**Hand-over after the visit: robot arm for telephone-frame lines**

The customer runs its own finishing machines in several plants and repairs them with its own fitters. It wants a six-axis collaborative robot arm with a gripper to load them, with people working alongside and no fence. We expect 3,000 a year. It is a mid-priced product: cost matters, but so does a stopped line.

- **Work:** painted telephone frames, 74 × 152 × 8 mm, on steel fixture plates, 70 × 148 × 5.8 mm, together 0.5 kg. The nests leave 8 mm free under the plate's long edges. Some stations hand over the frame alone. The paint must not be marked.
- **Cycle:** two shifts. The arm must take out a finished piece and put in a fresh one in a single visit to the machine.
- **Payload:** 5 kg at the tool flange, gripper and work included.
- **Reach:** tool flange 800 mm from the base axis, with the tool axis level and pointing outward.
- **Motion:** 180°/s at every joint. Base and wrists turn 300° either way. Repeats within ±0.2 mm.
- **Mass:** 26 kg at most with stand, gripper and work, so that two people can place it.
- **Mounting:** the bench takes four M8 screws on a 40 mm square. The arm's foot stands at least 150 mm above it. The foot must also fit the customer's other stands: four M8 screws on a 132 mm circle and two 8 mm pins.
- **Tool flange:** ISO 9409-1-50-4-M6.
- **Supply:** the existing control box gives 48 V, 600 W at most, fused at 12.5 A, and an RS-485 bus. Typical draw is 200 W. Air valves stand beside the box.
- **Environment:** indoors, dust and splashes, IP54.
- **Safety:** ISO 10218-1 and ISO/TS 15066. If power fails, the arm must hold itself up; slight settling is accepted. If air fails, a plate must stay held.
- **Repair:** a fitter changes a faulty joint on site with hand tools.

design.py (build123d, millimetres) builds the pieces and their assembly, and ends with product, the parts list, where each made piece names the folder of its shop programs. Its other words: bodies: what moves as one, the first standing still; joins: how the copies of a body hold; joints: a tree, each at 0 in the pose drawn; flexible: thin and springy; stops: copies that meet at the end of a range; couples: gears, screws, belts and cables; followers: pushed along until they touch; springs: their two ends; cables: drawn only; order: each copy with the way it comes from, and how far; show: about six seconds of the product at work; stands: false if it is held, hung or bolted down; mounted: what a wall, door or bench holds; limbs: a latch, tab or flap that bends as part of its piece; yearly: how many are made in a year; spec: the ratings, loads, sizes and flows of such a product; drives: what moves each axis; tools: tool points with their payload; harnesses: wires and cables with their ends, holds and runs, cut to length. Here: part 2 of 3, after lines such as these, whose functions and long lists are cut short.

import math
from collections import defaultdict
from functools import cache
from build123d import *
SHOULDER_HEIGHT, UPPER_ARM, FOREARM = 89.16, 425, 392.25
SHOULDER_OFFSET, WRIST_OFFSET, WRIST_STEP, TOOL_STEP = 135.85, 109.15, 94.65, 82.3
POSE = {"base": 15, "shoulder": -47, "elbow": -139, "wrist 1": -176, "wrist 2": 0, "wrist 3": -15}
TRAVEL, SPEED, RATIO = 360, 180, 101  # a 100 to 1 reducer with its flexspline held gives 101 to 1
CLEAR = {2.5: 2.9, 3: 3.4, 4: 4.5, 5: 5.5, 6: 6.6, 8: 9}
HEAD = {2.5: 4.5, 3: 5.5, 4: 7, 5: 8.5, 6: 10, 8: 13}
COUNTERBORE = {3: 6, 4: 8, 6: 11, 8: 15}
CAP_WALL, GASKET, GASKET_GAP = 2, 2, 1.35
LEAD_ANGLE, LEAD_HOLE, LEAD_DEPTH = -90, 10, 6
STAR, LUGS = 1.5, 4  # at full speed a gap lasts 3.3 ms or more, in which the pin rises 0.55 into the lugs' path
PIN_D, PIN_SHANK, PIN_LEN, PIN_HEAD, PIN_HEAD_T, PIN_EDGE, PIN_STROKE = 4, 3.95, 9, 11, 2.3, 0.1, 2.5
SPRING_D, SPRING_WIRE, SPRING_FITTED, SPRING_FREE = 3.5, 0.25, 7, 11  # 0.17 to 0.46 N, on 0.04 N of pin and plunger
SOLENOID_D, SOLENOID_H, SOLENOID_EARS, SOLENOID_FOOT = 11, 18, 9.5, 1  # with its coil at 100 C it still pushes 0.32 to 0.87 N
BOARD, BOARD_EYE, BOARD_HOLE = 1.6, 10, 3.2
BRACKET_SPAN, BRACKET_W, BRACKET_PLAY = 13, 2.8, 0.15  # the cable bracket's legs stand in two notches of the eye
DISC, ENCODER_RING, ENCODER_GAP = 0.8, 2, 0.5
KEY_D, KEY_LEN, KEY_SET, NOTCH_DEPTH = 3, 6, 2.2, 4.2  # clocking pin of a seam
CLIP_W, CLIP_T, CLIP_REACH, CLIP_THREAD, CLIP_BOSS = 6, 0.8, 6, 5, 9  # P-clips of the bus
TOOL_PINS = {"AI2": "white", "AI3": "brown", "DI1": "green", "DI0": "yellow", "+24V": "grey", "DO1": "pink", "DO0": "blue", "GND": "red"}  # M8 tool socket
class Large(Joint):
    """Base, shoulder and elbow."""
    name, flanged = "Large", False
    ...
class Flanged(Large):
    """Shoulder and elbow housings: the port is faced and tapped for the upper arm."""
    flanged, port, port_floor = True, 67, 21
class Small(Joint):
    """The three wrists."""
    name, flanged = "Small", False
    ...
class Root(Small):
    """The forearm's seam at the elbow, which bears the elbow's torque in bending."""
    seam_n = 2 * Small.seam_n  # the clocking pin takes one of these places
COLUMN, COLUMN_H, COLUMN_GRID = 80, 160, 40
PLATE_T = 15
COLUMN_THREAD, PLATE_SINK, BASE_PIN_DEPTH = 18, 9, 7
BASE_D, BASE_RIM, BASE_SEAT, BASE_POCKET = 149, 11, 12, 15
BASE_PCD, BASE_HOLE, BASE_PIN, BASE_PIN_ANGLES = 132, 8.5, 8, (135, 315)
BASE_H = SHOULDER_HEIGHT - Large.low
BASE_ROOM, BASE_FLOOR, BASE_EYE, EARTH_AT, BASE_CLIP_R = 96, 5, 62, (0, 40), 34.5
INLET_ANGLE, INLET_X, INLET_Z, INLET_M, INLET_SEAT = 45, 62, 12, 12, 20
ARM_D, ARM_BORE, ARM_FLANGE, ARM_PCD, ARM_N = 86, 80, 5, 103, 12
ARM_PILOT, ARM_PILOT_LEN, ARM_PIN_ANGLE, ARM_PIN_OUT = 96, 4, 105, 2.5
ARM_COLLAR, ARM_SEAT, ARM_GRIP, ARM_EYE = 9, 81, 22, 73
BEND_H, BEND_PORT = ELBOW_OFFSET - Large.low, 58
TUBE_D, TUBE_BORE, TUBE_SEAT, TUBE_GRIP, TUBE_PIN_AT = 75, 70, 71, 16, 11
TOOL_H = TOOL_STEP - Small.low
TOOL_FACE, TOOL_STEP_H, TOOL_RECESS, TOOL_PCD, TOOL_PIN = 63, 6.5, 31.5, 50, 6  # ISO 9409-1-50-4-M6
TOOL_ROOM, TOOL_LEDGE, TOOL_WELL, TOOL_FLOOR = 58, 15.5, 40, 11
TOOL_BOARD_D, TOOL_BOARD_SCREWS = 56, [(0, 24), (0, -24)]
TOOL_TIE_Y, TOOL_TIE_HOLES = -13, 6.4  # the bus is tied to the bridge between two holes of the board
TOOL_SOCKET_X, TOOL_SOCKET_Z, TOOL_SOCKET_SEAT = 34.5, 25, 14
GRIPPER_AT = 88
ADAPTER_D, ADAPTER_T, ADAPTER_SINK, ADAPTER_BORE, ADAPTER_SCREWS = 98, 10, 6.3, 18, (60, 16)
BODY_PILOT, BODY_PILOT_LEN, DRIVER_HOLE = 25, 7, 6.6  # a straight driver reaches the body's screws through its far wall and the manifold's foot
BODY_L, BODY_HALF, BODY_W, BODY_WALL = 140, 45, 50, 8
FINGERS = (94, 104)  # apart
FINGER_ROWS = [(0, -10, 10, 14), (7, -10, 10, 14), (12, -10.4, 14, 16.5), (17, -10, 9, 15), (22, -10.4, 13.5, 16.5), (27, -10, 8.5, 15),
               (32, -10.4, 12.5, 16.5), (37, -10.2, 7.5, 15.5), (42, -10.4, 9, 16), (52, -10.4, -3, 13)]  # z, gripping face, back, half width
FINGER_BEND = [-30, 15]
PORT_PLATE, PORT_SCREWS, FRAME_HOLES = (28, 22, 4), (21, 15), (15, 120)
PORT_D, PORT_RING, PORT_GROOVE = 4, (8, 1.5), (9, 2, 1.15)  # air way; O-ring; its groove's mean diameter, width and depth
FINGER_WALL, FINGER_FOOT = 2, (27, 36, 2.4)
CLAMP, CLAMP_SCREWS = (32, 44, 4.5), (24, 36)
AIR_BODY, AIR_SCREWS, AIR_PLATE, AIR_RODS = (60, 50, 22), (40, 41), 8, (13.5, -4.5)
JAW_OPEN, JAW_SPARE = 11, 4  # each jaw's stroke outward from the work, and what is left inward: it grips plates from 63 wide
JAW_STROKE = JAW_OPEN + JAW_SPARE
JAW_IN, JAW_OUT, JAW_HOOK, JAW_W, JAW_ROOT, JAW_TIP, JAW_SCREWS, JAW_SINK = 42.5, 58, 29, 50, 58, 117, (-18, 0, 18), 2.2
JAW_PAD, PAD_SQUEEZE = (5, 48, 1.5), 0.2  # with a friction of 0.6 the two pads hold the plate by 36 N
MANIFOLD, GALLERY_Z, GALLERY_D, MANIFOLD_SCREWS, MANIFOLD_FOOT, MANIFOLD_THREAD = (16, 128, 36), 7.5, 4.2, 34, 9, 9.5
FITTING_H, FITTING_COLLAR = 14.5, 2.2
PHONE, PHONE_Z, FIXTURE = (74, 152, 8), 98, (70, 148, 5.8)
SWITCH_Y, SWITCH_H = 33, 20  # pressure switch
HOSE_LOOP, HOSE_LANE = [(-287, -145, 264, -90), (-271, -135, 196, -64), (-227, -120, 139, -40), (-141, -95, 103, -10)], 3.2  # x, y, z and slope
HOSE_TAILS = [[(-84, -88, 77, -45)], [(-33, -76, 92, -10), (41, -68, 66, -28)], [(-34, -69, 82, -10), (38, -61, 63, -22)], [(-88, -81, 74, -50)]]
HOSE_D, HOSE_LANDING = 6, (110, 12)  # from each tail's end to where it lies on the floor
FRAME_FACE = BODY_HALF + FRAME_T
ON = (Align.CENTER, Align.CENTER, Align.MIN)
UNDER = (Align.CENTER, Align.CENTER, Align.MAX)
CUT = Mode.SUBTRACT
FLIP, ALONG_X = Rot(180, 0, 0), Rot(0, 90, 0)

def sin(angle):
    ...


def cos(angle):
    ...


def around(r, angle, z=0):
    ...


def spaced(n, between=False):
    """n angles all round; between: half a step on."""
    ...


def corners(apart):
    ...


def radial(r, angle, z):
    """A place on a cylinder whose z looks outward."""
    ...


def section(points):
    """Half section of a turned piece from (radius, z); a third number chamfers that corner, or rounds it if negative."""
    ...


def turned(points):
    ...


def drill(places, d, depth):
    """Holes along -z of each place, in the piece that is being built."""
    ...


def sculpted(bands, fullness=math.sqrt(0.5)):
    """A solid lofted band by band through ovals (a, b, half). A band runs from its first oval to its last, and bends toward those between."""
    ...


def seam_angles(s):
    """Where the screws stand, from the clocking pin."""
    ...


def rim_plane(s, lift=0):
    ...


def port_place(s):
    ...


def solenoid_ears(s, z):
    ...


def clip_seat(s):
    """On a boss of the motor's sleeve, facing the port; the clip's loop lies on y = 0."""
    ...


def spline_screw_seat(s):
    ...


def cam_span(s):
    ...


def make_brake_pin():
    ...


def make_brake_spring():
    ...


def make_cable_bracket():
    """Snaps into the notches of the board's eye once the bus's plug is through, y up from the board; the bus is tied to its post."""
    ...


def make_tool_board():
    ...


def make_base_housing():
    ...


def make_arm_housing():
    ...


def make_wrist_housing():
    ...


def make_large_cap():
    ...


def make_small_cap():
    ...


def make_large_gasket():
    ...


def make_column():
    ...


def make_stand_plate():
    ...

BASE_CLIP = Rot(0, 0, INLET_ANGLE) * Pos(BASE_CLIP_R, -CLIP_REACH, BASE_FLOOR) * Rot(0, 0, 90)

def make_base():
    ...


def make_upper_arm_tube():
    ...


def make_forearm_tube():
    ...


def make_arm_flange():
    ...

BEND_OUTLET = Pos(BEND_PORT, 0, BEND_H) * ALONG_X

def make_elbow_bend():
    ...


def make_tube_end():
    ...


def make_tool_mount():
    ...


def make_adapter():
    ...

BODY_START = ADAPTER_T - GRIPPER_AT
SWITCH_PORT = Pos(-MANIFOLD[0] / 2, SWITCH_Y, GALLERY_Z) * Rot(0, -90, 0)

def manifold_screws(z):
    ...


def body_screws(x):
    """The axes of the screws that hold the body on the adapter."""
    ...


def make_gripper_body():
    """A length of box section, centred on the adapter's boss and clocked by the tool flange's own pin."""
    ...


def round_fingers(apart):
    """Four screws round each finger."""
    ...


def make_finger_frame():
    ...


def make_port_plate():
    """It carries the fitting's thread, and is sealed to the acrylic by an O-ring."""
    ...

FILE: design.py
@cache
def finger_body(wall=0):
    """A bellows with a flat gripping face: under pressure the ribbed back stretches and the finger curls. With a wall: its air chamber."""
    def oval(z, face, back, half):
        return (back - wall, z), (face + wall, z), half - wall

    (_, *root), *ribs, (tip_z, *tip) = FINGER_ROWS
    bands = [[oval(-wall, *root), oval(*ribs[0])]]
    for (z0, *below), (z1, *above) in zip(ribs, ribs[1:]):
        bands.append([oval(z0, *below), oval(z0 + 2, *below), oval(z1 - 2, *above), oval(z1, *above)])
    last_z, *last = ribs[-1]
    return sculpted(bands + [[oval(last_z, *last), oval(last_z + 5 - wall, *last), oval(tip_z - 1.3 * wall, *tip)]], 1.7)


def finger_outside():
    with BuildPart() as outside:
        with BuildSketch():
            RectangleRounded(*FINGER_FOOT[:2], 10)
        extrude(amount=FINGER_FOOT[2])
        add(finger_body())
    return outside.part


def make_soft_finger():
    with BuildPart() as piece:
        add(finger_outside())
        add(finger_body(FINGER_WALL), mode=CUT)
    return piece.part


def clamp_window():
    """The pocket squeezes the finger's foot by a sixth."""
    with BuildPart() as window:
        with BuildSketch():
            RectangleRounded(FINGER_FOOT[0] + 0.8, FINGER_FOOT[1] + 0.8, 10.4)
        extrude(amount=FINGER_FOOT[2] - 0.4, taper=2)
        with BuildSketch():
            RectangleRounded(21.4, 29.4, 6)
        extrude(amount=CLAMP[2], taper=2)
    return window.part


def make_finger_clamp():
    with BuildPart() as piece:
        with BuildSketch():
            RectangleRounded(*CLAMP[:2], 4.5)
        extrude(amount=CLAMP[2], taper=2)
        add(clamp_window(), mode=CUT)
        drill([(x, y, CLAMP[2]) for x, y in corners(CLAMP_SCREWS)], CLEAR[2.5], CLAMP[2])
    return piece.part


PAD_SEAT = Pos(FIXTURE[0] / 2 + JAW_PAD[2] - PAD_SQUEEZE, 0, PHONE_Z + PHONE[2] + 1 + JAW_PAD[0] / 2) * Rot(0, -90, 0)


def jaw_profile():
    """It clamps the fixture plate's edge with its pad and hooks under it, and clears the telephone frame, which the soft fingers hold."""
    grip, land = PAD_SEAT.position.X, PHONE_Z + PHONE[2] + 0.8
    under = PHONE_Z + PHONE[2] + FIXTURE[2] + 0.4
    with BuildSketch() as profile:
        Polygon((JAW_IN, JAW_ROOT), (JAW_OUT, JAW_ROOT), (JAW_OUT, JAW_TIP), (JAW_HOOK, JAW_TIP), (JAW_HOOK, under), (grip, under), (grip, land), (JAW_IN, land), align=None)
        fillet(profile.vertices().sort_by_distance((JAW_OUT, JAW_TIP))[0], 4)
    return profile.face()


JAW_SCREW_Z = FRAME_FACE + AIR_BODY[2] / 2


def make_jaw():
    screws = [Pos(JAW_OUT, y, JAW_SCREW_Z + 4) * ALONG_X for y in JAW_SCREWS]
    with BuildPart() as piece:
        extrude(Plane.XZ * jaw_profile(), JAW_W / 2, both=True)
        drill(screws, CLEAR[4], JAW_OUT - JAW_IN)
        drill(screws, COUNTERBORE[4], JAW_SINK)
    return piece.part


def make_jaw_pad():
    with BuildPart() as piece:
        with BuildSketch():
            RectangleRounded(*JAW_PAD[:2], 1)
        extrude(amount=JAW_PAD[2])
    return piece.part


def manifold_profile():
    with BuildSketch() as profile:
        RectangleRounded(MANIFOLD[0], MANIFOLD[2], 1)
        Rectangle(MANIFOLD_FOOT, BODY_HALF - BODY_WALL, align=(Align.CENTER, Align.MIN))
        with Locations((0, GALLERY_Z), (0, -GALLERY_Z)):
            Circle(GALLERY_D / 2, mode=CUT)
    return profile.face()


def make_manifold():
    """Two galleries, one for each side's four fingers"""
    with BuildPart() as piece:
        extrude(Plane.XZ * manifold_profile(), MANIFOLD[1] / 2, both=True)
        drill([Pos(0, 0, z) * Rot(a, 0, 0) * Pos(0, 0, MANIFOLD[1] / 2) for z in (GALLERY_Z, -GALLERY_Z) for a in (90, -90)], 5, 6)
        drill([Pos(MANIFOLD[0] / 2, y, z) * ALONG_X for y, z in corners((FINGERS[1], 2 * GALLERY_Z))], 5, MANIFOLD[0])
        drill([SWITCH_PORT], 5, MANIFOLD_THREAD)
        drill(body_screws(MANIFOLD_FOOT / 2)[:2], DRIVER_HOLE, MANIFOLD_FOOT)
        drill(manifold_screws(BODY_HALF - BODY_WALL), 4, MANIFOLD_THREAD)
    return piece.part


def make_phone_frame():
    with BuildPart() as piece:
        with BuildSketch():
            RectangleRounded(*PHONE[:2], 11)
        extrude(amount=PHONE[2])
        fillet(piece.edges().filter_by(Plane.XY), 1.5)
    return piece.part


def make_fixture_plate():
    with BuildPart() as piece:
        with BuildSketch():
            RectangleRounded(*FIXTURE[:2], 10)
            with Locations((0, 0), (0, 45), (0, -45)):
                Circle(6.25, mode=CUT)
            with Locations((6, 0)):
                SlotOverall(10, 5, mode=CUT)
            with Locations((0, 61), (0, -61)):
                SlotOverall(11, 5, rotation=90, mode=CUT)
            with Locations((18, -58), (-18, 58)):
                Circle(3, mode=CUT)
            with GridLocations(33, 34, 2, 2):
                Circle(2, mode=CUT)
        extrude(amount=FIXTURE[2])
        chamfer(piece.edges().group_by(Axis.Z)[-1], 0.6)
    return piece.part


# ---------------------------------------------------------------- bought units of a joint
def gear_holes(s):
    return [around(s.gear_pcd / 2, a, s.hat_z) for a in spaced(s.gear_n, True)]


def race_vee(s, play):
    r, z = s.race_d / 2 + play, (s.race_z + s.hat_z) / 2 - 1.25
    return [(r, z - 2), (r + 2, z), (r, z + 2)]


def flexspline(s):
    r, flange = s.hat_d / 2, s.race_d / 2 + 1
    with BuildPart() as piece:
        revolve(section([(r - 0.5, s.spline_z + 0.5), (r, s.spline_z + 0.5), (r, s.hat_z - 1.2), (flange, s.hat_z - 1.2), (flange, s.hat_z - 2.5), (s.gear_d / 2, s.hat_z - 2.5),
                         (s.gear_d / 2, s.hat_z, 0.3), (flange, s.hat_z), (flange, s.hat_z - 0.7), (r - 0.5, s.hat_z - 0.7)]), Axis.Z)
        drill(gear_holes(s), s.m + 0.5, 3)
    return piece.part


def roller_race(s):
    inner = s.race_d / 2 + 0.03
    with BuildPart() as piece:
        revolve(section([(inner, s.race_z), (s.gear_d / 2, s.race_z, 0.3), (s.gear_d / 2, s.hat_z - 2.5), (inner, s.hat_z - 2.5), *race_vee(s, 0.03)[::-1]]), Axis.Z)
        drill(gear_holes(s), s.m + 0.5, 30)
    return piece.part


def spline_threads(s):
    return [(around(s.spline_pcd / 2, a, s.spline_z), around(s.spline_pcd / 2, a, s.spline_z + 2.2 * s.m)) for a in spaced(s.spline_n)]


def circular_spline(s):
    """With the crossed roller bearing's inner ring."""
    bore, race = s.hat_d / 2 + 0.1, s.race_d / 2
    with BuildPart() as piece:
        revolve(section([(bore, s.spline_z), (s.spline_d / 2, s.spline_z, 0.4), (s.spline_d / 2, s.race_z), (race, s.race_z), *race_vee(s, 0), (race, s.hat_z - 3),
                         (bore + 1, s.hat_z - 3), (bore + 1, s.race_z), (bore, s.race_z)]), Axis.Z)
        drill([end for _, end in spline_threads(s)], s.m, 2.2 * s.m)
    return piece.part


def wave_generator(s):
    r, hub, end = s.hat_d / 2 - 0.55, s.cam_d / 2 + 3, cam_span(s)[1]
    with BuildPart() as piece:
        revolve(section([(0, s.spline_z + 0.6), (r, s.spline_z + 0.6, 0.3), (r, s.race_z, 0.3), (hub, s.race_z), (hub, end), (0, end)]), Axis.Z)
        with BuildSketch():
            Circle(s.cam_d / 2)
            Rectangle(s.cam_flats, s.cam_d + 2, mode=Mode.INTERSECT)
        extrude(amount=s.spline_z, mode=CUT)
        with Locations((0, 0, end)):
            Cone(s.cam_d / 2 - 1.2, s.cam_d / 2 + 0.15, 1.35, align=UNDER, mode=CUT)
    return piece.part


def stator(s):
    with BuildPart() as piece:
        with BuildSketch(Plane.XY.offset(s.stack_z)):
            Circle(s.motor_d / 2)
            Circle(s.air_d / 2, mode=CUT)
            with PolarLocations(s.air_d / 2, 18):
                Rectangle(2.4, 1.2, mode=CUT)
        extrude(amount=s.stack)
    return piece.part


def windings(s):
    outer, inner, top = s.motor_d / 2 - 2, s.air_d / 2 + 1.3, s.stack_z + s.stack
    with BuildPart() as piece:
        revolve(section([(inner, s.stack_z - s.coil, 1), (outer, s.stack_z - s.coil, 1), (outer, s.stack_z), (inner, s.stack_z)]), Axis.Z)
        revolve(section([(inner, top), (outer, top), (outer, top + s.coil, 1), (inner, top + s.coil, 1)]), Axis.Z)
    return piece.part


def rotor(s):
    r, z = s.air_d / 2 - 0.6, s.stack_z - 2
    with BuildPart() as piece:
        revolve(section([(s.rotor_bore / 2, z, 0.4), (r, z), (r, z + s.stack + 4), (s.rotor_bore / 2, z + s.stack + 4)]), Axis.Z)
        with Locations((0, 0, z)), PolarLocations(r, 20):
            Box(4, 0.5, s.stack + 4, align=ON, mode=CUT)  # between the magnets
    return piece.part


def ball_track(size, play=0):
    bore, outside, width = size
    r = bore / 2 + 0.16 * (outside - bore) + play
    return r, [(r, width / 2 - 0.8), (r - 0.5, width / 2 - 0.5), (r - 0.5, width / 2 + 0.5), (r, width / 2 + 0.8)]


def inner_ring(size):
    (bore, _, width), (r, track) = size, ball_track(size)
    return turned([(bore / 2, 0, 0.3), (r, 0), *track, (r, width), (bore / 2, width, 0.3)])


def outer_ring(size):
    """With balls and seals, which lie below the rings' faces."""
    (bore, outside, width), (r, track) = size, ball_track(size, 0.02)
    land = outside / 2 - 0.16 * (outside - bore)
    return turned([(r, 0.3), (land, 0.3), (land, 0), (outside / 2, 0, 0.3), (outside / 2, width, 0.3), (land, width), (land, width - 0.3), (r, width - 0.3), *track[::-1]])


def lip_seal(s):
    lip, r, width = s.seal[0] / 2 - 0.15, s.seal[1] / 2 + 0.1, s.seal[2]
    return turned([(lip, 0.6), (lip + 1, 0.6), (lip + 1.5, width - 1), (r - 1, width - 1), (r - 1, 0), (r, 0, 0.4), (r, width), (lip + 0.6, width), (lip, 1.4)])


def wave_spring(outer, inner, room, thick, waves=3):
    wave = (room - thick) / 2
    edges = [Edge.make_spline([around(d / 2, a, wave + (wave + 0.15) * cos(waves * a)) for a in spaced(12 * waves)], periodic=True) for d in (inner, outer)]
    with BuildPart() as piece:
        extrude(Face.make_surface_from_curves(*edges), amount=thick, dir=(0, 0, 1))
    return piece.part


def circlip(s):
    inner, w = s.groove / 2, s.clip_w
    with BuildPart() as piece:
        with BuildSketch():
            with Locations((0, 0.2 * w)):
                Circle(inner + 0.8 * w)
            Rectangle(4.2 * w, inner + 1.5 * w, align=(Align.CENTER, Align.MAX))
            Circle(inner + 1.45 * w, mode=Mode.INTERSECT)
            Circle(inner, mode=CUT)
            Rectangle(1.3 * w, 2 * inner, align=(Align.CENTER, Align.MAX), mode=CUT)
            with Locations(*[(x, -math.sqrt((inner + 0.75 * w) ** 2 - x * x)) for x in (1.4 * w, -1.4 * w)]):
                Circle(1, mode=CUT)
        extrude(amount=s.clip)
    return piece.part


def code_disc(s):
    """Its hub is pushed on until the disc lies on the shaft's end, and can be drawn off to reach the brake. It is of steel, and so stays tight when warm."""
    r, bore, top, eye = s.rear[0] / 2, s.disc_bore / 2, s.shaft_top, s.bore / 2 + 0.5
    return turned([(bore, top - 2.7), (r + 3, top - 2.7), (r + 3, s.shaft_end), (s.disc_d / 2, s.shaft_end), (s.disc_d / 2, top), (eye, top), (eye, s.shaft_end), (bore, s.shaft_end)])


def encoder_ring(s):
    """What run-out is left is measured against the motor's encoder at the joint's test, and stored on its board."""
    top = s.ring_z + ENCODER_RING
    return turned([(s.ring_bore / 2, s.ring_z, 0.15), (s.ring_d / 2, s.ring_z), (s.ring_d / 2, top), (s.ring_bore / 2, top)])


def reader_places(s):
    """Under the board: over the code disc's track, and over the magnetic ring's."""
    return (-(s.disc_d / 2 - 2.5), 0), (0, s.ring_d / 2 - 1.5)


def reader(size):
    with BuildPart() as piece:
        Box(*size, align=UNDER)
    return piece.part


def make_solenoid():
    with BuildPart() as piece:
        with BuildSketch():
            SlotCenterToCenter(2 * SOLENOID_EARS, 5.5)
        extrude(amount=SOLENOID_FOOT)
        Cylinder(SOLENOID_D / 2, SOLENOID_H, align=ON)
        drill([(x, 0, SOLENOID_FOOT) for x in (SOLENOID_EARS, -SOLENOID_EARS)], CLEAR[2.5], SOLENOID_FOOT)
        drill([(0, 0, 3)], 2.6, 3)
        drill([(0, 0, 11 + PIN_STROKE)], 4.6, 8 + PIN_STROKE)
    return piece.part


def make_solenoid_plunger():
    return turned([(0, -4), (1.25, -4, 0.3), (1.25, 3), (2.25, 3), (2.25, 11), (0, 11)])


def clip_loop(s):
    return CLIP_REACH, 0, s.bus_d / 2 + CLIP_T


def cable_clip(s):
    """A P-clip, with its screw on the z axis and the bus along y."""
    x, _, z = clip_loop(s)
    with BuildPart() as piece:
        with BuildSketch(Plane.XZ):
            with Locations((x, 0)):
                Rectangle(x + CLIP_W / 2, 2 * CLIP_T, align=(Align.MAX, Align.MIN))
            with Locations((x, z)):
                Circle(z)
                Circle(s.bus_d / 2, mode=CUT)
        extrude(amount=CLIP_W / 2, both=True)
        drill([(0, 0, 2 * CLIP_T)], CLEAR[2.5], 2 * CLIP_T)
    return piece.part


def panel_socket(thread, length, across, nose):
    """Its hexagon seats on z = 0; the thread points to -z."""
    with BuildPart() as piece:
        with BuildSketch():
            RegularPolygon(across / 2, 6, major_radius=False)
        extrude(amount=3)
        revolve(section([(0, -length), (thread / 2, -length, 0.4), (thread / 2, nose, 0.5), (thread / 2 - 1, nose), (thread / 2 - 1, nose - 2), (0, nose - 2)]), Axis.Z)
    return piece.part


# ---------------------------------------------------------------- bought units of the gripper
def make_air_gripper():
    long, wide, high = AIR_BODY
    with BuildPart() as piece:
        Box(long, wide, high, align=ON)
        chamfer(piece.edges().filter_by(Axis.X), 1)
        mouths = [Rot(0, 0, a) * Pos(long / 2, y, high / 2) * ALONG_X for a in (0, 180) for y in AIR_RODS]
        drill(mouths, 5.06, 20)
        drill([at * Pos(0, 0, -20) for at in mouths], 8.06, JAW_STROKE + 6)
        drill([(x, y, high) for x, y in corners(AIR_SCREWS)], CLEAR[4], high)
        drill([Pos(0, wide / 2, high / 2) * Rot(-90, 0, 0)], 5, 5.5)
    return piece.part


def make_air_gripper_slide():
    long, wide, high = AIR_BODY
    with BuildPart() as piece:
        with Locations((JAW_IN - AIR_PLATE / 2, 0, high / 2 + 0.5)):
            Box(AIR_PLATE, wide - 2, high - 1)
        with Locations(*[Pos(long / 2, y, high / 2) * ALONG_X for y in AIR_RODS]):
            add(turned([(0, -26 - JAW_OPEN), (4, -26 - JAW_OPEN), (4, -20 - JAW_OPEN), (2.5, -20 - JAW_OPEN), (2.5, JAW_SPARE + 1), (0, JAW_SPARE + 1)]))
        drill([Pos(JAW_IN, y, high / 2 + 4) * ALONG_X for y in JAW_SCREWS], 4, 7.2)
    return piece.part


def make_port_ring():
    bore, cord = PORT_RING
    with BuildPart() as piece:
        Torus((bore + cord) / 2, cord / 2)
    return piece.part


def fitting(tube):
    r = tube / 2
    with BuildPart() as piece:
        with BuildSketch():
            RegularPolygon(r + 3, 6, major_radius=False)
            Circle(r + 1, mode=CUT)
        extrude(amount=4)
        revolve(section([(1.25, -4), (2.5, -4, 0.5), (2.5, 0), (r + 2.9, 0), (r + 2.9, FITTING_H, 0.6), (r + 0.95, FITTING_H), (r + 0.95, FITTING_H - 3.5),
                         (r + 1.6, FITTING_H - 3.5), (r + 1.6, FITTING_H - 4.5), (r + 0.1, FITTING_H - 4.5), (r + 0.1, 1.7), (1.25, 1.7)]), Axis.Z)
    return piece.part


def fitting_collar(tube):
    r, top = tube / 2, FITTING_H + FITTING_COLLAR
    return turned([(r + 0.1, FITTING_H - 4.5), (r + 1.5, FITTING_H - 4.5), (r + 1.5, FITTING_H - 3.5), (r + 0.95, FITTING_H - 3.5), (r + 0.95, top - 1.1), (r + 2.6, top - 1.1),
                   (r + 2.6, top, 0.3), (r + 0.1, top)])


# ---------------------------------------------------------------- fasteners
def socket_head(profile, top, key):
    with BuildPart() as piece:
        revolve(section(profile), Axis.Z)
        with BuildSketch(Plane.XY.offset(top)):
            RegularPolygon(key / 2, 6, major_radius=False)
        extrude(amount=-0.6 * key, mode=CUT)
    return piece.part


def fastener(name):
    """A screw or dowel by its standard name."""
    kind, size = name.split()
    d, length = map(float, size.lstrip("M").split("x"))
    if kind == "ISO2338":
        return turned([(0, 0), (d / 2, 0, 0.3), (d / 2, length, 0.3), (0, length)])
    shank = [(0, -length), (d / 2, -length, 0.1 * d)]
    if kind == "ISO10642":
        return socket_head(shank + [(d / 2, -0.62 * d), (1.12 * d, 0), (0, 0)], 0, {3: 2, 4: 2.5}[d])
    if kind == "ISO7380":
        return socket_head(shank + [(d / 2, 0), (0.95 * d, 0), (0.95 * d, 0.55 * d, -0.48 * d), (0, 0.55 * d)], 0.55 * d, {2.5: 1.5, 3: 2, 4: 2.5}[d])
    return socket_head(shank + [(d / 2, 0), (HEAD[d] / 2, 0), (HEAD[d] / 2, d, 0.1 * d), (0, d)], d, {2.5: 2, 3: 2.5, 4: 3, 5: 4, 6: 5, 8: 6}[d])


FASTENERS = {
    **{f"{s.name} {name} screw": f"{kind} M{s.m}x{length}" for s in (Large, Small)
       for name, kind, length in (("gear", "ISO4762", s.gear_screw), ("spline", "ISO4762", s.spline_screw), ("seam", "ISO10642", s.seam_screw))},
    "Stand screw": "ISO4762 M8x20", "Base screw": "ISO4762 M8x25", "Earth screw": "ISO7380 M4x6", "Flange screw": "ISO4762 M4x12", "Solenoid screw": "ISO4762 M2.5x6",
    "Cap screw": "ISO7380 M3x6", "Tool screw": "ISO4762 M6x12", "Gripper screw": "ISO4762 M5x16", "Air gripper screw": "ISO4762 M4x40", "Clamp screw": "ISO7380 M2.5x12",
    "Clip screw": "ISO7380 M2.5x6", "Port screw": "ISO7380 M2.5x10",
    "Jaw screw": "ISO7380 M4x20", "Manifold screw": "ISO10642 M4x16", "Base pin": f"ISO2338 {BASE_PIN}x16", "Clocking pin": f"ISO2338 {KEY_D}x{KEY_LEN}", "Tool pin": f"ISO2338 {TOOL_PIN}x20"}


def standoff(length):
    with BuildPart() as piece:
        with BuildSketch():
            RegularPolygon(2.75, 6, major_radius=False, rotation=30)
        extrude(amount=length)
        Cylinder(1.5, 6, align=UNDER)
        drill([(0, 0, length)], 3, 6)
    return piece.part


def make_hose_tie():
    across = 2 * HOSE_LANE + HOSE_D - 0.5  # drawn up, it pinches the four hoses
    with BuildPart() as piece:
        with BuildSketch():
            RectangleRounded(across + 2, across + 2, HOSE_D / 2 + 1)
            with Locations((across / 2 + 2, 0)):
                Rectangle(3, 4)
            RectangleRounded(across, across, HOSE_D / 2, mode=CUT)
        extrude(amount=1.25, both=True)
    return piece.part


def make_pressure_switch():
    with BuildPart() as piece:
        with BuildSketch():
            RegularPolygon(5.5, 6, major_radius=False)
        extrude(amount=4)
        revolve(section([(0, -4), (2.5, -4, 0.5), (2.5, 0), (5, 0), (5, SWITCH_H, 1), (0, SWITCH_H)]), Axis.Z)
    return piece.part


def make_gallery_plug():
    return socket_head([(0, -4), (2.5, -4, 0.5), (2.5, 0), (4, 0), (4, 3, 0.4), (0, 3)], 3, 2.5)


# ---------------------------------------------------------------- where everything stands
STAND = Pos(0, 0, COLUMN_H + PLATE_T)
J1 = STAND * Pos(0, 0, SHOULDER_HEIGHT) * Rot(0, 0, 180 + POSE["base"])
J2 = J1 * Pos(SHOULDER_OFFSET, 0, 0) * ALONG_X * Rot(0, 0, 270 + POSE["shoulder"])
J3 = J2 * Pos(UPPER_ARM, 0, 0) * Rot(0, 0, 180)
BEND = J3 * Pos(0, 0, -Large.low) * Rot(0, 0, 180 + POSE["elbow"]) * FLIP
J4 = BEND * Pos(FOREARM, 0, BEND_H) * Rot(0, 0, 180)
J5 = J4 * Pos(0, 0, -WRIST_STEP) * Rot(0, 0, 90 - POSE["wrist 1"]) * Rot(0, -90, 0)
J6 = J5 * Pos(0, 0, -WRIST_STEP) * Rot(0, 0, 180 - POSE["wrist 2"]) * Rot(0, -90, 0)
TOOL = J6 * Pos(0, 0, -TOOL_STEP) * Rot(0, 0, -90 - POSE["wrist 3"])
GRIPPER = TOOL * Plane((0, 0, -GRIPPER_AT), x_dir=(0, 0, -1), z_dir=(-1, 0, 0)).location

PLACES, BODIES = defaultdict(list), defaultdict(list, {"stand": []})
JOINS, JOINTS, COUPLES, DRIVES, SPRINGS, STOPS, LIMBS, FOLLOWERS = [[] for _ in range(8)]


def at(frame, x=0, y=0, z=0):
    return [round(v, 3) for v in (frame * Pos(x, y, z)).position]


def way(frame, x=0, y=0, z=0):
    return [round(v, 6) for v in ((frame * Pos(x, y, z)).position - frame.position).normalized()]


def put(piece, body, *places):
    """Places copies of a piece on a body, and gives their names."""
    names = [f"{piece}-{len(PLACES[piece]) + k + 1}" for k in range(len(places))]
    PLACES[piece] += places
    BODIES[body] += names
    return names


def step(names, frame, z=1, travel=40):
    """These come from along +z or -z of the frame."""
    return {"put": names, "from": way(frame, z=z), "travel": travel}


def one_by_one(piece, body, places, travel=16):
    return [step(put(piece, body, place), place, 1, travel) for place in places]


def from_the_side(piece, body, frame, points, length):
    """Screws behind a flange: each comes in toward the frame's axis, then goes down into its hole."""
    return [{"put": put(piece, body, frame * Pos(x, y, z)), "path": [[length * v for v in way(frame, z=1)], [40 * v for v in way(frame, x, y)]]} for x, y, z in points]


def key_pin(s, body, host, lip):
    place = lip * radial((s.spigot - KEY_LEN) / 2, 0, s.lip_len - KEY_SET)
    pin = put("Clocking pin", body, place)
    JOINS.append([*pin, *host, "press"])
    return step(pin, place, 1, 10)


def close_seam(s, body, lip):
    """Radial screws through the lip, then slide ring and band over them."""
    screws = one_by_one(f"{s.name} seam screw", body, [lip * radial(s.lip_d / 2, a, s.gap / 2) for a in seam_angles(s)], s.seam_screw + 1)
    return screws + [{"put": put(f"{s.name} {piece}", body, lip), "in_place": "opened"} for piece in ("slide ring", "band")]


class Module:
    """One joint: its copies, how they move, and the steps that build it on the bench."""

    def __init__(self, name, s, piece, frame, body, lip, output, parent, sense):
        self.name, self.s, self.frame, self.body, self.lip, self.output = name, s, frame, body, lip, output
        out, fast, pin_body = lip * Pos(0, 0, s.low), f"{name} rotor", f"{name} brake pin"
        brake = frame * Rot(0, 0, s.brake_angle) * Pos(s.pin_r, 0, 0) * Rot(0, 0, 90)

        def own(piece, on, *heights):
            return put(f"{s.name} {piece}", on, *[(out if on == output else frame) * Pos(0, 0, z) for z in heights or (0,)])

        shell = self.housing = put(piece, body, frame)
        stack, self.windings = own("stator", body), own("windings", body)
        shaft, magnets = own("motor shaft", fast), own("rotor", fast)
        rear = own("rear bearing inner", fast, s.roof) + own("rear bearing outer", body, s.roof)
        front = own("front bearing inner", fast, s.front_z) + own("front bearing outer", output, s.front_z)
        plate, seal = own("seal plate", body), own("lip seal", body, s.web_z - s.seal[2] - 0.5)
        hat, race, spline, cam = own("flexspline", body), own("roller race", body), own("circular spline", output), own("wave generator", fast)
        flange, tube, preload = own("output flange", output), own("cable tube", output), own("preload washer", output, s.front_z - s.wave)
        gear_screws = put(f"{s.name} gear screw", body, *[frame * Pos(*around(s.gear_pcd / 2, a, s.race_z)) * FLIP for a in spaced(s.gear_n, True)])
        spline_screws = put(f"{s.name} spline screw", output, *[out * Pos(*around(s.spline_pcd / 2, a, spline_screw_seat(s))) * FLIP for a in spaced(s.spline_n)])
        clips, washers = own("circlip", fast, s.clip_z, s.clip2_z), own("friction washer", fast, s.star_z - s.washer, s.star_z + STAR)
        star = put(f"{s.name} brake star", fast, frame * Pos(0, 0, s.star_z) * Rot(0, 0, s.brake_angle + 180 / LUGS))
        wave = own("brake wave spring", fast, s.wave_z)
        spring, pin = put("Brake spring", body, brake * Pos(0, 0, s.pin_z - PIN_LEN - SPRING_FITTED)), put("Brake pin", pin_body, brake * Pos(0, 0, s.pin_z))
        self.solenoid, plunger = put("Solenoid", body, brake * Pos(0, 0, s.solenoid_z)), put("Solenoid plunger", f"{name} plunger", brake * Pos(0, 0, s.solenoid_z))
        solenoid_screws = put("Solenoid screw", body, *[frame * ear for ear in solenoid_ears(s, s.solenoid_z + SOLENOID_FOOT)])
        disc, magnet_ring = own("code disc", fast), own("encoder ring", output)
        self.board = own("drive board", body, s.board_z)
        optical, magnetic = [put(n, body, frame * Pos(x, y, s.board_z)) for n, (x, y) in zip(("Optical reader", "Magnetic reader"), reader_places(s))]
        self.bracket = put("Cable bracket", body, frame * Pos(0, BRACKET_W / 2, s.board_z + BOARD) * Rot(90, 0, 0))
        standoffs = put(f"{s.name} standoff", body, *[frame * Pos(*around(s.post_r, a, s.board_z + BOARD)) * Rot(0, 0, a) for a in s.posts])
        self.last = standoffs[0]
        seats = [frame * clip_seat(s)] * (name != "elbow")
        self.clip, self.clip_screw = put(f"{s.name} cable clip", body, *seats), put("Clip screw", body, *[seat * Pos(0, 0, 2 * CLIP_T) for seat in seats])

        for a, b, how in ((stack, shell, "glue"), (magnets, shaft, "glue"), (rear[:1], shaft, "press"), (rear[1:], shell, "glue"), (front[:1], shaft, "press"),
                          (seal, plate, "press"), (cam, shaft, "press"), (tube, flange, "press"), (disc, shaft, "press"), (magnet_ring, tube, "press"),
                          (optical, self.board, "solder"), (magnetic, self.board, "solder"), (self.bracket, self.board, "snap")):
            JOINS.extend([one, *b, how] for one in a)
        axis = {"at": at(frame), "axis": way(frame, z=sense)}
        JOINTS.append({"name": name, "type": "hinge", "on": parent, "moves": output if parent == body else body, **axis, "range": [-TRAVEL - POSE[name], TRAVEL - POSE[name]]})
        JOINTS.append({"name": f"{name} motor", "type": "hinge", "on": body, "moves": fast, **axis})
        for joint, moves in ((f"{name} brake", f"{name} plunger"), (pin_body, pin_body)):
            JOINTS.append({"name": joint, "type": "slide", "on": body, "moves": moves, "at": at(brake, z=s.pin_z), "axis": way(frame, z=1), "range": [0, PIN_STROKE]})
        FOLLOWERS.append({"joint": pin_body, "between": pin + plunger, "toward": 1})
        COUPLES.append({"follows": f"{name} motor", "drive": name, "ratio": RATIO if parent == body else -RATIO, "between": cam + (spline if parent == body else hat), "unit": True})
        DRIVES.append({"joint": name, "by": stack + magnets, "rated": s.rated, "peak": s.peak, "speed": SPEED, "brake": True})
        DRIVES.append({"joint": f"{name} brake", "by": self.solenoid + plunger, "rated": 0.35, "peak": 1, "speed": 100})
        STOPS.extend({"joint": f"{name} brake", "at": end, "between": plunger + self.solenoid} for end in (0, PIN_STROKE))
        SPRINGS.append({"copy": spring[0], "from": [body, at(brake, z=s.pin_z - PIN_LEN - SPRING_FITTED)], "to": [pin_body, at(brake, z=s.pin_z - PIN_LEN)]})

        self.steps = [
            {"group": f"{name} shaft", "steps": [{"put": shaft}, step(magnets, frame, 1, 60), step(rear, frame)]},
            {"group": f"{name} seal", "steps": [{"put": plate}, step(seal, frame)]},
            {"group": f"{name} output", "steps": [{"put": flange}, step(tube, frame, -1, 120), step(preload, frame, 1, 120)]},
            {"group": f"{name} electronics", "steps": [{"put": self.board}, step(optical + magnetic, frame, -1)]},
            {"group": name, "steps": [
                {"put": shell}, *[step([one], frame * ALONG_X) for one in self.clip + self.clip_screw],
                # Wave generator and front bearing are pressed on while the shaft's rear end is still bare and stands on the anvil.
                *[step(n, frame, -1, 120) for n in (stack + self.windings, [f"@{name} shaft"], [f"@{name} seal"], hat + race + spline + cam, gear_screws, front)],
                # The code disc is pressed on while the shaft's front end is still bare and stands on the anvil, so that no bearing takes the force.
                *[step(n, frame, 1, 70) for n in (spring, pin, clips[:1], washers[:1], star, washers[1:], wave, clips[1:], disc, self.solenoid + plunger, solenoid_screws)],
                *[step(n, frame, -1, 120) for n in ([f"@{name} output"], spline_screws)],
                *[step(n, frame, 1, 70) for n in (magnet_ring, [f"@{name} electronics"], standoffs)]]}]

    def seam(self):
        return close_seam(self.s, self.output, self.lip)

    def close(self):
        s, frame = self.s, self.frame
        seal = put(f"{s.name} gasket", self.body, frame * rim_plane(s).location)
        screws = put("Cap screw", self.body, *[frame * Pos(*around(s.post_r, a, s.cap_seat + CAP_WALL)) for a in s.posts])
        return [step(n, frame, 1, 60) for n in (self.bracket, seal, put(f"{s.name} cap", self.body, frame), screws)]

MODULES = M1, M2, M3, M4, M5, M6 = [
    Module("base", Large, "Base housing", J1, "shoulder link", STAND * Pos(0, 0, BASE_H), "stand", "stand", 1),
    Module("shoulder", Flanged, "Arm housing", J2, "upper arm", J1 * port_place(Large), "shoulder link", "shoulder link", 1),
    Module("elbow", Flanged, "Arm housing", J3, "upper arm", BEND * FLIP, "forearm", "upper arm", 1),
    Module("wrist 1", Small, "Wrist housing", J4, "forearm", J5 * port_place(Small), "wrist 1 link", "forearm", -1),
    Module("wrist 2", Small, "Wrist housing", J5, "wrist 1 link", J6 * port_place(Small), "wrist 2 link", "wrist 1 link", -1),
    Module("wrist 3", Small, "Wrist housing", J6, "wrist 2 link", TOOL * Pos(0, 0, TOOL_H), "hand", "wrist 2 link", -1)]
INLET, TOOL_SOCKET = STAND * radial(INLET_X, INLET_ANGLE, INLET_Z), TOOL * radial(TOOL_SOCKET_X, 0, TOOL_SOCKET_Z)


def build_stand():
    plate = put("Stand plate", "stand", Pos(0, 0, COLUMN_H))
    pins = put("Base pin", "stand", *[STAND * Pos(*around(BASE_PCD / 2, a, -10)) for a in BASE_PIN_ANGLES])
    JOINS.extend([pin, *plate, "press"] for pin in pins)
    return [{"put": put("Column", "stand", Pos())}, step(plate, STAND),
            step(put("Stand screw", "stand", *[STAND * Pos(x, y, -PLATE_SINK) for x, y in corners((COLUMN_GRID, COLUMN_GRID))]), STAND), step(pins, STAND),
            step(put("Base", "stand", STAND), STAND), *one_by_one("Supply socket", "stand", [INLET], 30),
            *[step(put(piece, "stand", STAND * Pos(*EARTH_AT, BASE_FLOOR + z)), STAND) for piece, z in (("Earth washer", 1), ("Earth screw", 1.5))],  # over the wire's ring
            *[step(put(piece, "stand", STAND * BASE_CLIP * Pos(0, 0, z)), STAND) for piece, z in (("Large cable clip", 0), ("Clip screw", 2 * CLIP_T))],
            step(put("Base screw", "stand", *[STAND * Pos(*around(BASE_PCD / 2, a, BASE_SEAT)) for a in spaced(4)]), STAND)]


def build_arm():
    faces, lips = [J2 * port_place(Flanged), J3 * port_place(Flanged)], [BEND * BEND_OUTLET, J4 * port_place(Small)]

    def link(name, body, piece, seats, d, start):
        """A tube with a piece bonded and pinned in each end."""
        tube, ends = put(name, body, seats[0] * Pos(0, 0, start)), put(piece, body, *seats)
        steps, keyed = [{"put": tube}], []
        for end, seat in zip(ends, seats):
            lock = one_by_one("Clocking pin", body, [seat * radial(d / 2 - KEY_LEN, 0, start + TUBE_PIN_AT)])
            JOINS.extend([[end, *tube, "glue"], [*lock[0]["put"], end, "press"]])
            if seats is lips:
                keyed.append({"group": f"keyed {end}", "steps": [{"put": [end]}, key_pin(Small, body, [end], seat)]})
            steps += [step([f"@keyed {end}" if keyed else end], seat, -1), *lock]
        return [*keyed, {"group": name.lower(), "steps": steps}, step([f"@{name.lower()}"], seats[0])]

    for m in MODULES:
        m.steps[2]["steps"].append(key_pin(m.s, m.output, m.steps[2]["steps"][0]["put"], m.lip))
    for m, face in zip((M2, M3), faces):
        pin = put("Clocking pin", m.body, face * Pos(*around(ARM_PCD / 2, ARM_PIN_ANGLE, ARM_PIN_OUT - KEY_LEN)))
        JOINS.append([*pin, *m.housing, "press"])
        m.steps[-1]["steps"].insert(1, step(pin, face))

    def flange_screws(face):
        return from_the_side("Flange screw", "upper arm", face, [around(ARM_PCD / 2, a, ARM_FLANGE) for a in spaced(ARM_N)], 14)

    tool = [{"put": put("Tool mount", "hand", TOOL)}, step(put("Tool board", "hand", TOOL * Pos(0, 0, TOOL_LEDGE)), TOOL),
            step(put("Cap screw", "hand", *[TOOL * Pos(x, y, TOOL_LEDGE + BOARD) for x, y in TOOL_BOARD_SCREWS]), TOOL), *one_by_one("Tool socket", "hand", [TOOL_SOCKET])]
    return [*[s for m in MODULES for s in m.steps],
            {"group": "turret", "steps": [{"put": ["@base"]}, step(["@shoulder"], J2), *M2.seam()]},
            step(["@turret"], J1), *M1.seam(),
            *link("Upper arm tube", "upper arm", "Arm flange", faces, ARM_D, ARM_COLLAR), *flange_screws(faces[0]), step(["@elbow"], faces[0]), *flange_screws(faces[1]),
            step(put("Elbow bend", "forearm", BEND), BEND), *M3.seam(),
            *link("Forearm tube", "forearm", "Tube end", lips, TUBE_D, Small.gap), *close_seam(Root, "forearm", lips[0]),
            step(["@wrist 1"], lips[0]), *close_seam(Small, "forearm", lips[1]),
            step(["@wrist 2"], J4, -1), *M4.seam(), step(["@wrist 3"], J5, -1), *M5.seam(),
            {"group": "tool mount", "steps": tool}, step(["@tool mount"], J6, -1), *M6.seam(),
            *[s for m in MODULES for s in m.close()]]


SIDES = {"front": (GRIPPER, 0), "rear": (GRIPPER * Rot(0, 180, 0), JAW_OPEN)}  # and how far each side's jaws stand open
SWITCH, FITTED = GRIPPER * SWITCH_PORT, {}  # the collar of the fitting at each seat


def finger_ports(side):
    """For each finger: its fitting's seat, and that of the manifold's which feeds it."""
    return [(side * Pos(x, y, BODY_HALF - PORT_PLATE[2]) * FLIP, side * Pos(math.copysign(MANIFOLD[0] / 2, x), y, GALLERY_Z) * Rot(0, math.copysign(90, x), 0)) for x, y in corners(FINGERS)]


def supply_ports(side):
    return [side * Pos(0, y, z) * Rot(-90, 0, 0) for y, z in ((MANIFOLD[1] / 2, GALLERY_Z), (AIR_BODY[1] / 2, JAW_SCREW_Z))]


def fittings(tube, places):
    steps = [step(put(f"Fitting {tube}", "hand", place) + put(f"Fitting {tube} collar", "hand", place), place, 1, 6) for place in places]
    FITTED.update({tuple(at(place)): s["put"][1] for place, s in zip(places, steps)})
    return steps


def build_gripper():
    face = TOOL * FLIP
    adapter, pin = put("Adapter", "hand", face), put("Tool pin", "hand", face * Pos(TOOL_PCD / 2, 0, -5))
    JOINS.append([*pin, *adapter, "press"])
    aside = [{"group": "adapter", "steps": [{"put": adapter}, step(pin, face, -1)]}]
    steps = [{"put": put("Gripper body", "hand", GRIPPER)}, step(put("Manifold", "hand", GRIPPER), GRIPPER * Rot(90, 0, 0), 1, 100),
             step(put("Manifold screw", "hand", *[GRIPPER * place for place in manifold_screws(BODY_HALF - 0.1)]), GRIPPER)]
    steps += one_by_one("Pressure switch", "hand", [SWITCH])
    for side, _ in SIDES.values():
        steps += fittings(4, [feed for _, feed in finger_ports(side)]) + fittings(6, supply_ports(side)[:1])
        steps += one_by_one("Gallery plug", "hand", [side * Pos(0, -MANIFOLD[1] / 2, GALLERY_Z) * Rot(90, 0, 0)])
    for name, (side, opened) in SIDES.items():
        jaws = [(f"{name} {which} jaw", side * Rot(0, 0, a) * Pos(opened, 0, 0)) for which, a in (("left", 0), ("right", 180))]
        unit = put("Air gripper", "hand", side * Pos(0, 0, FRAME_FACE))
        ends = [-JAW_STROKE, 0] if opened else [0, JAW_OPEN]  # the front jaws stop on the work, short of their pistons' end
        slides = [put("Air gripper slide", jaw, place * Pos(0, 0, FRAME_FACE))[0] for jaw, place in jaws]
        roots = [side * Pos(x, y, FRAME_FACE) * Rot(0, 0, 0 if x > 0 else 180) for x, y in corners(FINGERS)]
        fingers = put("Soft finger", "hand", *roots)
        frame = put("Finger frame", "hand", side * Pos(0, 0, BODY_HALF))
        ports = [put(piece, "hand", *[side * Pos(x, y, BODY_HALF + z) * FLIP for x, y in places]) for piece, places, z in (
            ("Port ring", corners(FINGERS), PORT_GROOVE[2] / 2), ("Port plate", corners(FINGERS), 0), ("Port screw", round_fingers(PORT_SCREWS), -PORT_PLATE[2]))]
        aside.append({"group": f"{name} frame", "steps": [{"put": frame}, *[step(names, side, -1) for names in ports]]})
        steps += [step([f"@{name} frame"], side), step(unit + slides, side),
                  step(put("Air gripper screw", "hand", *[side * Pos(x, y, FRAME_FACE + AIR_BODY[2]) for x, y in corners(AIR_SCREWS)]), side, 1, 45),
                  *fittings(6, supply_ports(side)[1:]), *fittings(4, [seat for seat, _ in finger_ports(side)]),
                  step(fingers, side), step(put("Finger clamp", "hand", *roots), side, 1, 60),
                  step(put("Clamp screw", "hand", *[side * Pos(x, y, FRAME_FACE + CLAMP[2]) for x, y in round_fingers(CLAMP_SCREWS)]), side, 1, 70)]
        for (jaw, place), slide in zip(jaws, slides):
            heads = [place * Pos(JAW_OUT - JAW_SINK, y, JAW_SCREW_Z + 4) * ALONG_X for y in JAW_SCREWS]
            hook, pad = put("Jaw", jaw, place), put("Jaw pad", jaw, place * PAD_SEAT)
            JOINS.append([*pad, *hook, "glue"])
            aside.append({"group": jaw, "steps": [{"put": hook}, step(pad, place * PAD_SEAT)]})
            steps += [step([f"@{jaw}"], heads[0]), step(put("Jaw screw", jaw, *heads), heads[0])]
            JOINTS.append({"name": jaw, "type": "slide", "on": "hand", "moves": jaw, "at": at(side, z=JAW_SCREW_Z), "axis": way(place, x=1), "range": ends})
            DRIVES.append({"joint": jaw, "by": unit + [slide], "rated": 30, "peak": 36, "speed": 100})  # the springs, on the work and wide open
            STOPS.extend({"joint": jaw, "at": end, "between": [slide] + unit if opened or end else pad + ["Fixture plate-1"]} for end in ends)
        bend = FINGER_BEND if opened else [0, FINGER_BEND[1]]
        LIMBS.extend({"name": f"{name} finger {k + 1}", "of": finger, "box": [[-15, -20, 9], [18, 20, 55]], "at": at(root, z=9), "axis": way(root, y=1), "range": bend}
                     for k, (finger, root) in enumerate(zip(fingers, roots)))
    phone, fixture = put("Phone frame", "hand", GRIPPER * Pos(0, 0, PHONE_Z)), put("Fixture plate", "hand", GRIPPER * Pos(0, 0, PHONE_Z + PHONE[2]))
    return [*aside, step(["@adapter"], face),
            step(put("Tool screw", "hand", *[face * Pos(*around(TOOL_PCD / 2, a, ADAPTER_T - ADAPTER_SINK)) for a in spaced(4, True)]), face),
            {"group": "gripper", "steps": steps}, step(["@gripper"], face),
            *[{"put": put("Gripper screw", "hand", GRIPPER * seat), "path": [[18 * v for v in way(GRIPPER, x=1)], [20 * v for v in way(GRIPPER, z=-seat.position.Z)],
                                                                              [100 * v for v in way(GRIPPER, y=-1)]]} for seat in body_screws(BODY_START + BODY_WALL)],
            *[step(n, GRIPPER * Rot(90, 0, 0), 1, 160) for n in (phone, fixture)]]


def tie_hoses():
    x, y, z, slope = HOSE_LOOP[-1]
    return [{"put": put("Hose tie", "stand", Pos(x, y, z) * Rot(0, 0, 11) * Rot(0, 90 - slope, 0)), "in_place": "tied"}]


ORDER = build_stand() + build_arm() + build_gripper() + tie_hoses()

# ---------------------------------------------------------------- wiring
# Rails: 48 V from the control box's 600 W supply at the supply socket, fused there at 12.5 A; the box dumps braking energy from 52 V, and each board has a suppressor.
#   At rated torque and full speed a large joint draws 10.1 A and a wrist 1.2 A; the controller plans its moves within the 600 W, and 200 W is typical.
#   As far as the elbow each pole has three AWG20 wires on three 6 A contacts. The elbow's board feeds wrists and tool (4.2 A in all) from J5 through a 5 A fuse,
#   on one AWG22 wire and one 6 A contact a pole. So each span bears the fuse before it.
#   Each drive board steps 48 V down to 12 V (0.2 A: gate drivers, brake) and that to 3.3 V (0.1 A: controllers, encoders, RS-485), both by switching converters.
#   The tool board steps it down to 12 or 24 V (0.6 A, tool socket pin 5) and that to 3.3 V, and terminates the RS-485 pair.
# Each joint: motor on three half bridges, by two leads and two contacts a phase to J3; solenoid at its full 12 V on a low-side switch, by its own leads to J4;
#   both encoder readers soldered under the board; supply and RS-485 by the bus, through the hollow shaft to J1 and through the port to J2.
#   Both encoders are absolute, so the motor commutates from power-up; the count of turns is kept in flash while the brake holds the joint.
#   A second processor watches currents, speed and bus, and can cut the bridges and drop the brake on its own.
# Stop: the stop button's circuit in the box has the drives brake to rest, then cuts the 48 V, and the pins fall in. If the supply fails in motion,
#   each motor feeds its own board, which brakes it through the bridges before it lets the pin go.
# Gripper: pressure switch on tool input 0; fingers and jaws take air from valves beside the control box. Without air the jaws stay shut on the work.
# The bus: its power wires lie loose, so that each twists on its own, and only white and blue are a twisted pair. It is held on both sides of each joint.
#   Each span stays clipped in its port, and its other plug passes whole through the neighbour's cable tube and board, so that the joints unplug.
BUS_POWER = {"Large": (3, "AWG20", 12.5), "Small": (1, "AWG22", 5)}  # wires a pole, their size, the fuse's amps
MOTOR_LEADS = {"Large": ("AWG18", 2.6, 29, 41), "Small": ("AWG24", 2.1, 20, 33)}  # size, distance from the wall at the tape, lengths before and after it
PHASES = "U U V V W W"
BRAKE_LEADS = {"Large": 30, "Small": 21}
TO_SHAFT, TO_PORT, TO_OUTLET = {"Large": 42, "Small": 26}, {"Large": 70, "Small": 56}, 38  # from J1 to its tie, from J2 to its clip, from J5 to its tie
SPANS = [165, 150, 370, 535, 121, 121, 121]  # from hold to hold


def bus_pins(s):
    """The net on each pin of a bus plug."""
    n = BUS_POWER[s.name][0]
    return ["+48V"] * n + ["BUS_A"] + ["GND"] * n + ["BUS_B"]


def leads(m):
    s, frame = m.s, m.frame
    out, brake, (size, off, *lengths) = frame * Rot(0, 0, LEAD_ANGLE), frame * Rot(0, 0, s.brake_angle), MOTOR_LEADS[s.name]
    coil = {"on": m.windings[0], "by": "lead", "at": at(out, s.motor_d / 2 - 3, 0, s.roof - 1.5), "out": way(out, 1, 0, 1), "row": way(out, y=1), "pitch": 1.1}
    magnet = {"on": m.solenoid[0], "by": "lead", "at": at(brake, s.pin_r, 0, s.solenoid_z + SOLENOID_H), "out": way(frame, z=1), "row": way(brake, x=1), "pitch": 2}
    return [{"name": f"{m.name} motor", "after": m.last, "ends": {"coil": coil, "plug": {"board": m.board[0], "ref": "J3", "fitted_in_place": True}},
             "holds": {"wall": {"by": "tape", "on": m.housing[0], "at": at(out, s.inside - off, 0, s.rim - 2.5), "along": way(frame, z=1)}},
             "runs": [["coil", lengths[0], "wall", lengths[1], at(out, s.board_r - 1, 0, s.board_z + 8), "plug"]],
             "wires": [[net, f"coil.{k}", f"plug.{k}", f"{size} PTFE {dict(U='brown', V='black', W='blue')[net]}", s.peak_amps / 2] for k, net in enumerate(PHASES.split(), 1)]},
            {"name": f"{m.name} brake", "after": m.last, "ends": {"coil": magnet, "plug": {"board": m.board[0], "ref": "J4"}}, "runs": [["coil", BRAKE_LEADS[s.name], "plug"]],
             "wires": [[net, f"coil.{k}", f"plug.{k}", f"AWG26 PTFE {colour}", 0.13] for k, net, colour in ((1, "+12V", "red"), (2, "BRAKE", "black"))]}]


def through_shaft(m):
    """One end of a bus harness: its plug, its tie, the length between them, and the points on its way out of the joint."""
    s, frame = m.s, m.frame
    tie = {"tie": m.bracket[0], "at": at(frame, 0, (BRACKET_W - (Small if m is M3 else s).bus_d) / 2 - 0.2, s.board_z + BOARD + 7.5), "along": way(frame, z=1), "after": m.bracket[0]}
    ref, tail = ("J5", TO_OUTLET) if m is M3 else ("J1", TO_SHAFT[s.name])
    return {"board": m.board[0], "ref": ref, "after": m.bracket[0]}, tie, tail, [at(frame, z=s.shaft_top), at(frame, z=s.hub_z)]


def clipped(s, seat, clip, screw):
    return {"by": clip, "at": at(seat, *clip_loop(s)), "along": way(seat, y=1), "after": screw}


def through_port(m):
    s, frame = m.s, m.frame
    return {"board": m.board[0], "ref": "J2"}, clipped(s, frame * clip_seat(s), *m.clip, *m.clip_screw), TO_PORT[s.name], [at(frame, s.port - 8)]


def from_the_tube(m):
    """Nothing twists on this side of the elbow."""
    s, frame = m.s, m.frame
    tape = {"by": "tape", "on": m.housing[0], "at": at(frame, s.inside - 2.2, 0, s.neck), "along": way(frame, z=1)}
    return {"board": m.board[0], "ref": "J2"}, tape, 33, [at(frame, s.port - 6, 0, s.neck / 2)]


def bus_wires(s, a, b, pins=None):
    """pins: for each net its pin at a, where that is no bus plug."""
    n, size, amps = BUS_POWER[s.name]
    kinds = {"+48V": (size, "red", amps / n), "GND": (size, "black", amps / n), "BUS_A": ("AWG26", "white", 0.05), "BUS_B": ("AWG26", "blue", 0.05)}
    return [[net, f"{a}.{pins[net] if pins else k}", f"{b}.{k}", "{} PTFE flex {}".format(*kinds[net]), round(kinds[net][2], 2)] for k, net in enumerate(bus_pins(s), 1)]


ALIKE = {"keyed": "J1 and J2 carry the same nets, so either may take either"}


def bus(k, near, far):
    m = MODULES[k]
    (plug_a, tie_a, tail_a, way_a), (plug_b, tie_b, tail_b, way_b) = near(MODULES[k - 1]), far(m)
    span = ["ta", SPANS[k], *way_a, *[at(BEND, 25, 0, BEND_H - 8)] * (m is M4), *way_b[::-1], "tb"]
    return {"name": f"bus to {m.name}", "after": f"@{'turret' if m is M2 else m.name}",
            "ends": {"a": plug_a if m is M4 else plug_a | ALIKE, "b": plug_b | ALIKE}, "holds": {"ta": tie_a, "tb": tie_b},
            "runs": [["a", tail_a, "ta"], {"via": span, "cover": "ties"} if m is M3 else span, ["tb", tail_b, "b"]],
            "wires": [["FUSED>+48V" if m is M4 and net == "+48V" else net, *rest] for net, *rest in bus_wires(m.s, "a", "b")]}


def supply():
    plug, tie, tail, points = through_shaft(M1)
    pins = {str(k): at(INLET, *around(3, a, -12)) for k, a in enumerate(spaced(5), 1)}
    return {"name": "supply", "after": "@turret",
            "ends": {"inlet": {"on": "Supply socket-1", "by": "solder", "at": at(INLET, z=-12), "out": way(INLET, z=-1), "pins": pins, "after": "Supply socket-1"},
                     "b": plug | ALIKE,
                     "earth": {"on": "Base-1", "by": "ring M4", "at": at(STAND, *EARTH_AT, BASE_FLOOR), "out": way(STAND, y=-1), "row": way(STAND, z=1), "after": "Supply socket-1"}},
            "holds": {"tb": tie, "clip": clipped(Large, STAND * BASE_CLIP, *[f"{piece}-{len(PLACES[piece])}" for piece in ("Large cable clip", "Clip screw")])},
            "runs": [["inlet", 16, "clip", SPANS[0], *points[::-1], "tb", tail, "b"], ["inlet", 48, "earth"]],
            "wires": bus_wires(Large, "inlet", "b", {"+48V": 1, "GND": 2, "BUS_A": 3, "BUS_B": 4}) + [["PE", "inlet.5", "earth.1", "AWG16 PTFE flex green-yellow"]]}


def tool_wiring():
    plug, tie, tail, points = through_shaft(M6)
    pins = {str(k): at(TOOL_SOCKET, *around(2.2 * (k < 8), 360 / 7 * k, -5)) for k in range(1, 9)}
    return [{"name": "bus to tool", "after": "@tool mount", "ends": {"a": plug | ALIKE, "b": {"board": "Tool board-1", "ref": "J1", "after": "Tool socket-1"}},
             "holds": {"ta": tie, "tb": {"tie": "Tool board-1", "at": at(TOOL, 0, TOOL_TIE_Y, TOOL_LEDGE + BOARD + Small.bus_d / 2 + 0.2), "along": way(TOOL, y=-1), "after": "Tool board-1"}},
             "runs": [["a", tail, "ta", SPANS[6], *points, "tb", 22, "b"]], "wires": bus_wires(Small, "a", "b")},
            {"name": "tool socket", "after": "Tool socket-1",
             "ends": {"a": {"board": "Tool board-1", "ref": "J2"}, "b": {"on": "Tool socket-1", "by": "solder", "at": at(TOOL_SOCKET, z=-5), "out": way(TOOL_SOCKET, z=-1), "pins": pins}},
             "runs": [["a", 28, "b"]], "wires": [[net, f"a.{k}", f"b.{k}", f"AWG28 PTFE {colour}", 0.6] for k, (net, colour) in enumerate(TOOL_PINS.items(), 1)]},
            {"name": "pressure switch",
             "ends": {"a": {"on": "Tool socket-1", "by": "M8 8", "at": at(TOOL_SOCKET, z=9), "out": way(TOOL_SOCKET, z=1), "exit": way(GRIPPER, y=1)},
                      "b": {"on": "Pressure switch-1", "by": "lead", "at": at(SWITCH, z=SWITCH_H), "out": way(SWITCH, z=1)}},
             "holds": {"rim": {"by": "tape", "on": "Adapter-1", "at": at(GRIPPER * Rot(15, 0, 0), ADAPTER_T / 2 - GRIPPER_AT, ADAPTER_D / 2 + 2.2), "along": way(GRIPPER, x=1)}},
             "runs": [["a", 160, at(GRIPPER, -132, 58, -35), at(GRIPPER, -130, 62, 0), "rim", 60, "b"]],
             "cables": [{"kind": "3x0.14 black cable", "d": 4, "from": "a", "to": "b",
                         "cores": [["+24V", "5", "1", "brown", 0.02], ["DI0", "4", "2", "black", 0.01], ["GND", "8", "3", "blue", 0.02]]}]}]


def finger_hoses():
    def end(place):
        return {"on": FITTED[tuple(at(place))], "by": "fitting", "at": at(place, z=FITTING_H + FITTING_COLLAR), "out": way(place, z=1)}

    return [{"name": f"{name} finger {k} air", "ends": {"a": end(feed), "b": end(seat)}, "runs": [["a", 32, "b"]],
             "cables": [{"kind": "clear soft PU hose 4x2.5", "d": 4, "from": "a", "to": "b"}]}
            for name, (side, _) in SIDES.items() for k, (seat, feed) in enumerate(finger_ports(side), 1)]


def trailing_hoses():
    """They hang free from the gripper in one tied loop, and pass the column on their way to the valves."""
    ports = [port for side, _ in SIDES.values() for port in supply_ports(side)]
    hoses = []
    for port, (inward, back), tail in zip(ports, ((-1, -1), (1, -1), (1, 1), (-1, 1)), HOSE_TAILS):
        lane = [(x - inward * HOSE_LANE * sin(a), y + back * HOSE_LANE, z + inward * HOSE_LANE * cos(a), a) for x, y, z, a in HOSE_LOOP]
        floor, deep = (tail[-1][0] + HOSE_LANDING[0], tail[-1][1] + HOSE_LANDING[1], HOSE_LANE, 0), 0.85 * (GRIPPER.inverse() * port).position.Z
        hoses.append({"d": HOSE_D, "finish": "black plastic", "through": [
            ["hand", at(port, z=FITTING_H + FITTING_COLLAR), way(port, z=1)], ["hand", at(GRIPPER, 12 + deep / 2, 108 - deep / 4, deep), way(GRIPPER, 0.5, 1, -deep / 130)],
            *[["stand", at(Pos(x, y, z)), way(Pos(), cos(a), 0.2, sin(a))] for x, y, z, a in [*lane, *tail, floor]]]})
    return hoses


HARNESSES = [*[h for m in MODULES for h in leads(m)], supply(), bus(1, through_port, through_shaft), bus(2, through_port, from_the_tube),
             *[bus(k, through_shaft, through_port) for k in (3, 4, 5)], *tool_wiring(), *finger_hoses()]
HOSES = trailing_hoses()


def copies(name, piece):
    return [place * piece for place in PLACES[name]]


if __name__ == "__main__":
    assembly = Compound(children=[
        *copies("Column", make_column()),  # Column
        *copies("Stand plate", make_stand_plate()),  # Stand plate
        *copies("Base", make_base()),  # Base
        *copies("Base housing", make_base_housing()),  # Base housing
        *copies("Arm housing", make_arm_housing()),  # Arm housing
        *copies("Wrist housing", make_wrist_housing()),  # Wrist housing
        *copies("Upper arm tube", make_upper_arm_tube()),  # Upper arm tube
        *copies("Arm flange", make_arm_flange()),  # Arm flange
        *copies("Elbow bend", make_elbow_bend()),  # Elbow bend
        *copies("Forearm tube", make_forearm_tube()),  # Forearm tube
        *copies("Tube end", make_tube_end()),  # Tube end
        *copies("Tool mount", make_tool_mount()),  # Tool mount
        *copies("Tool board", make_tool_board()),  # Tool board
        *copies("Brake pin", make_brake_pin()),  # Brake pin
        *copies("Brake spring", make_brake_spring()),  # Brake spring
        *copies("Cable bracket", make_cable_bracket()),  # Cable bracket
        *copies("Adapter", make_adapter()),  # Adapter
        *copies("Gripper body", make_gripper_body()),  # Gripper body
        *copies("Finger frame", make_finger_frame()),  # Finger frame
        *copies("Soft finger", make_soft_finger()),  # Soft finger
        *copies("Finger clamp", make_finger_clamp()),  # Finger clamp
        *copies("Jaw", make_jaw()),  # Jaw
        *copies("Manifold", make_manifold()),  # Manifold
        *copies("Port plate", make_port_plate()),  # Port plate
        *copies("Jaw pad", make_jaw_pad()),  # Jaw pad
        *copies("Large cap", make_large_cap()),  # Large cap
        *copies("Small cap", make_small_cap()),  # Small cap
        *copies("Large gasket", make_large_gasket()),  # Large gasket
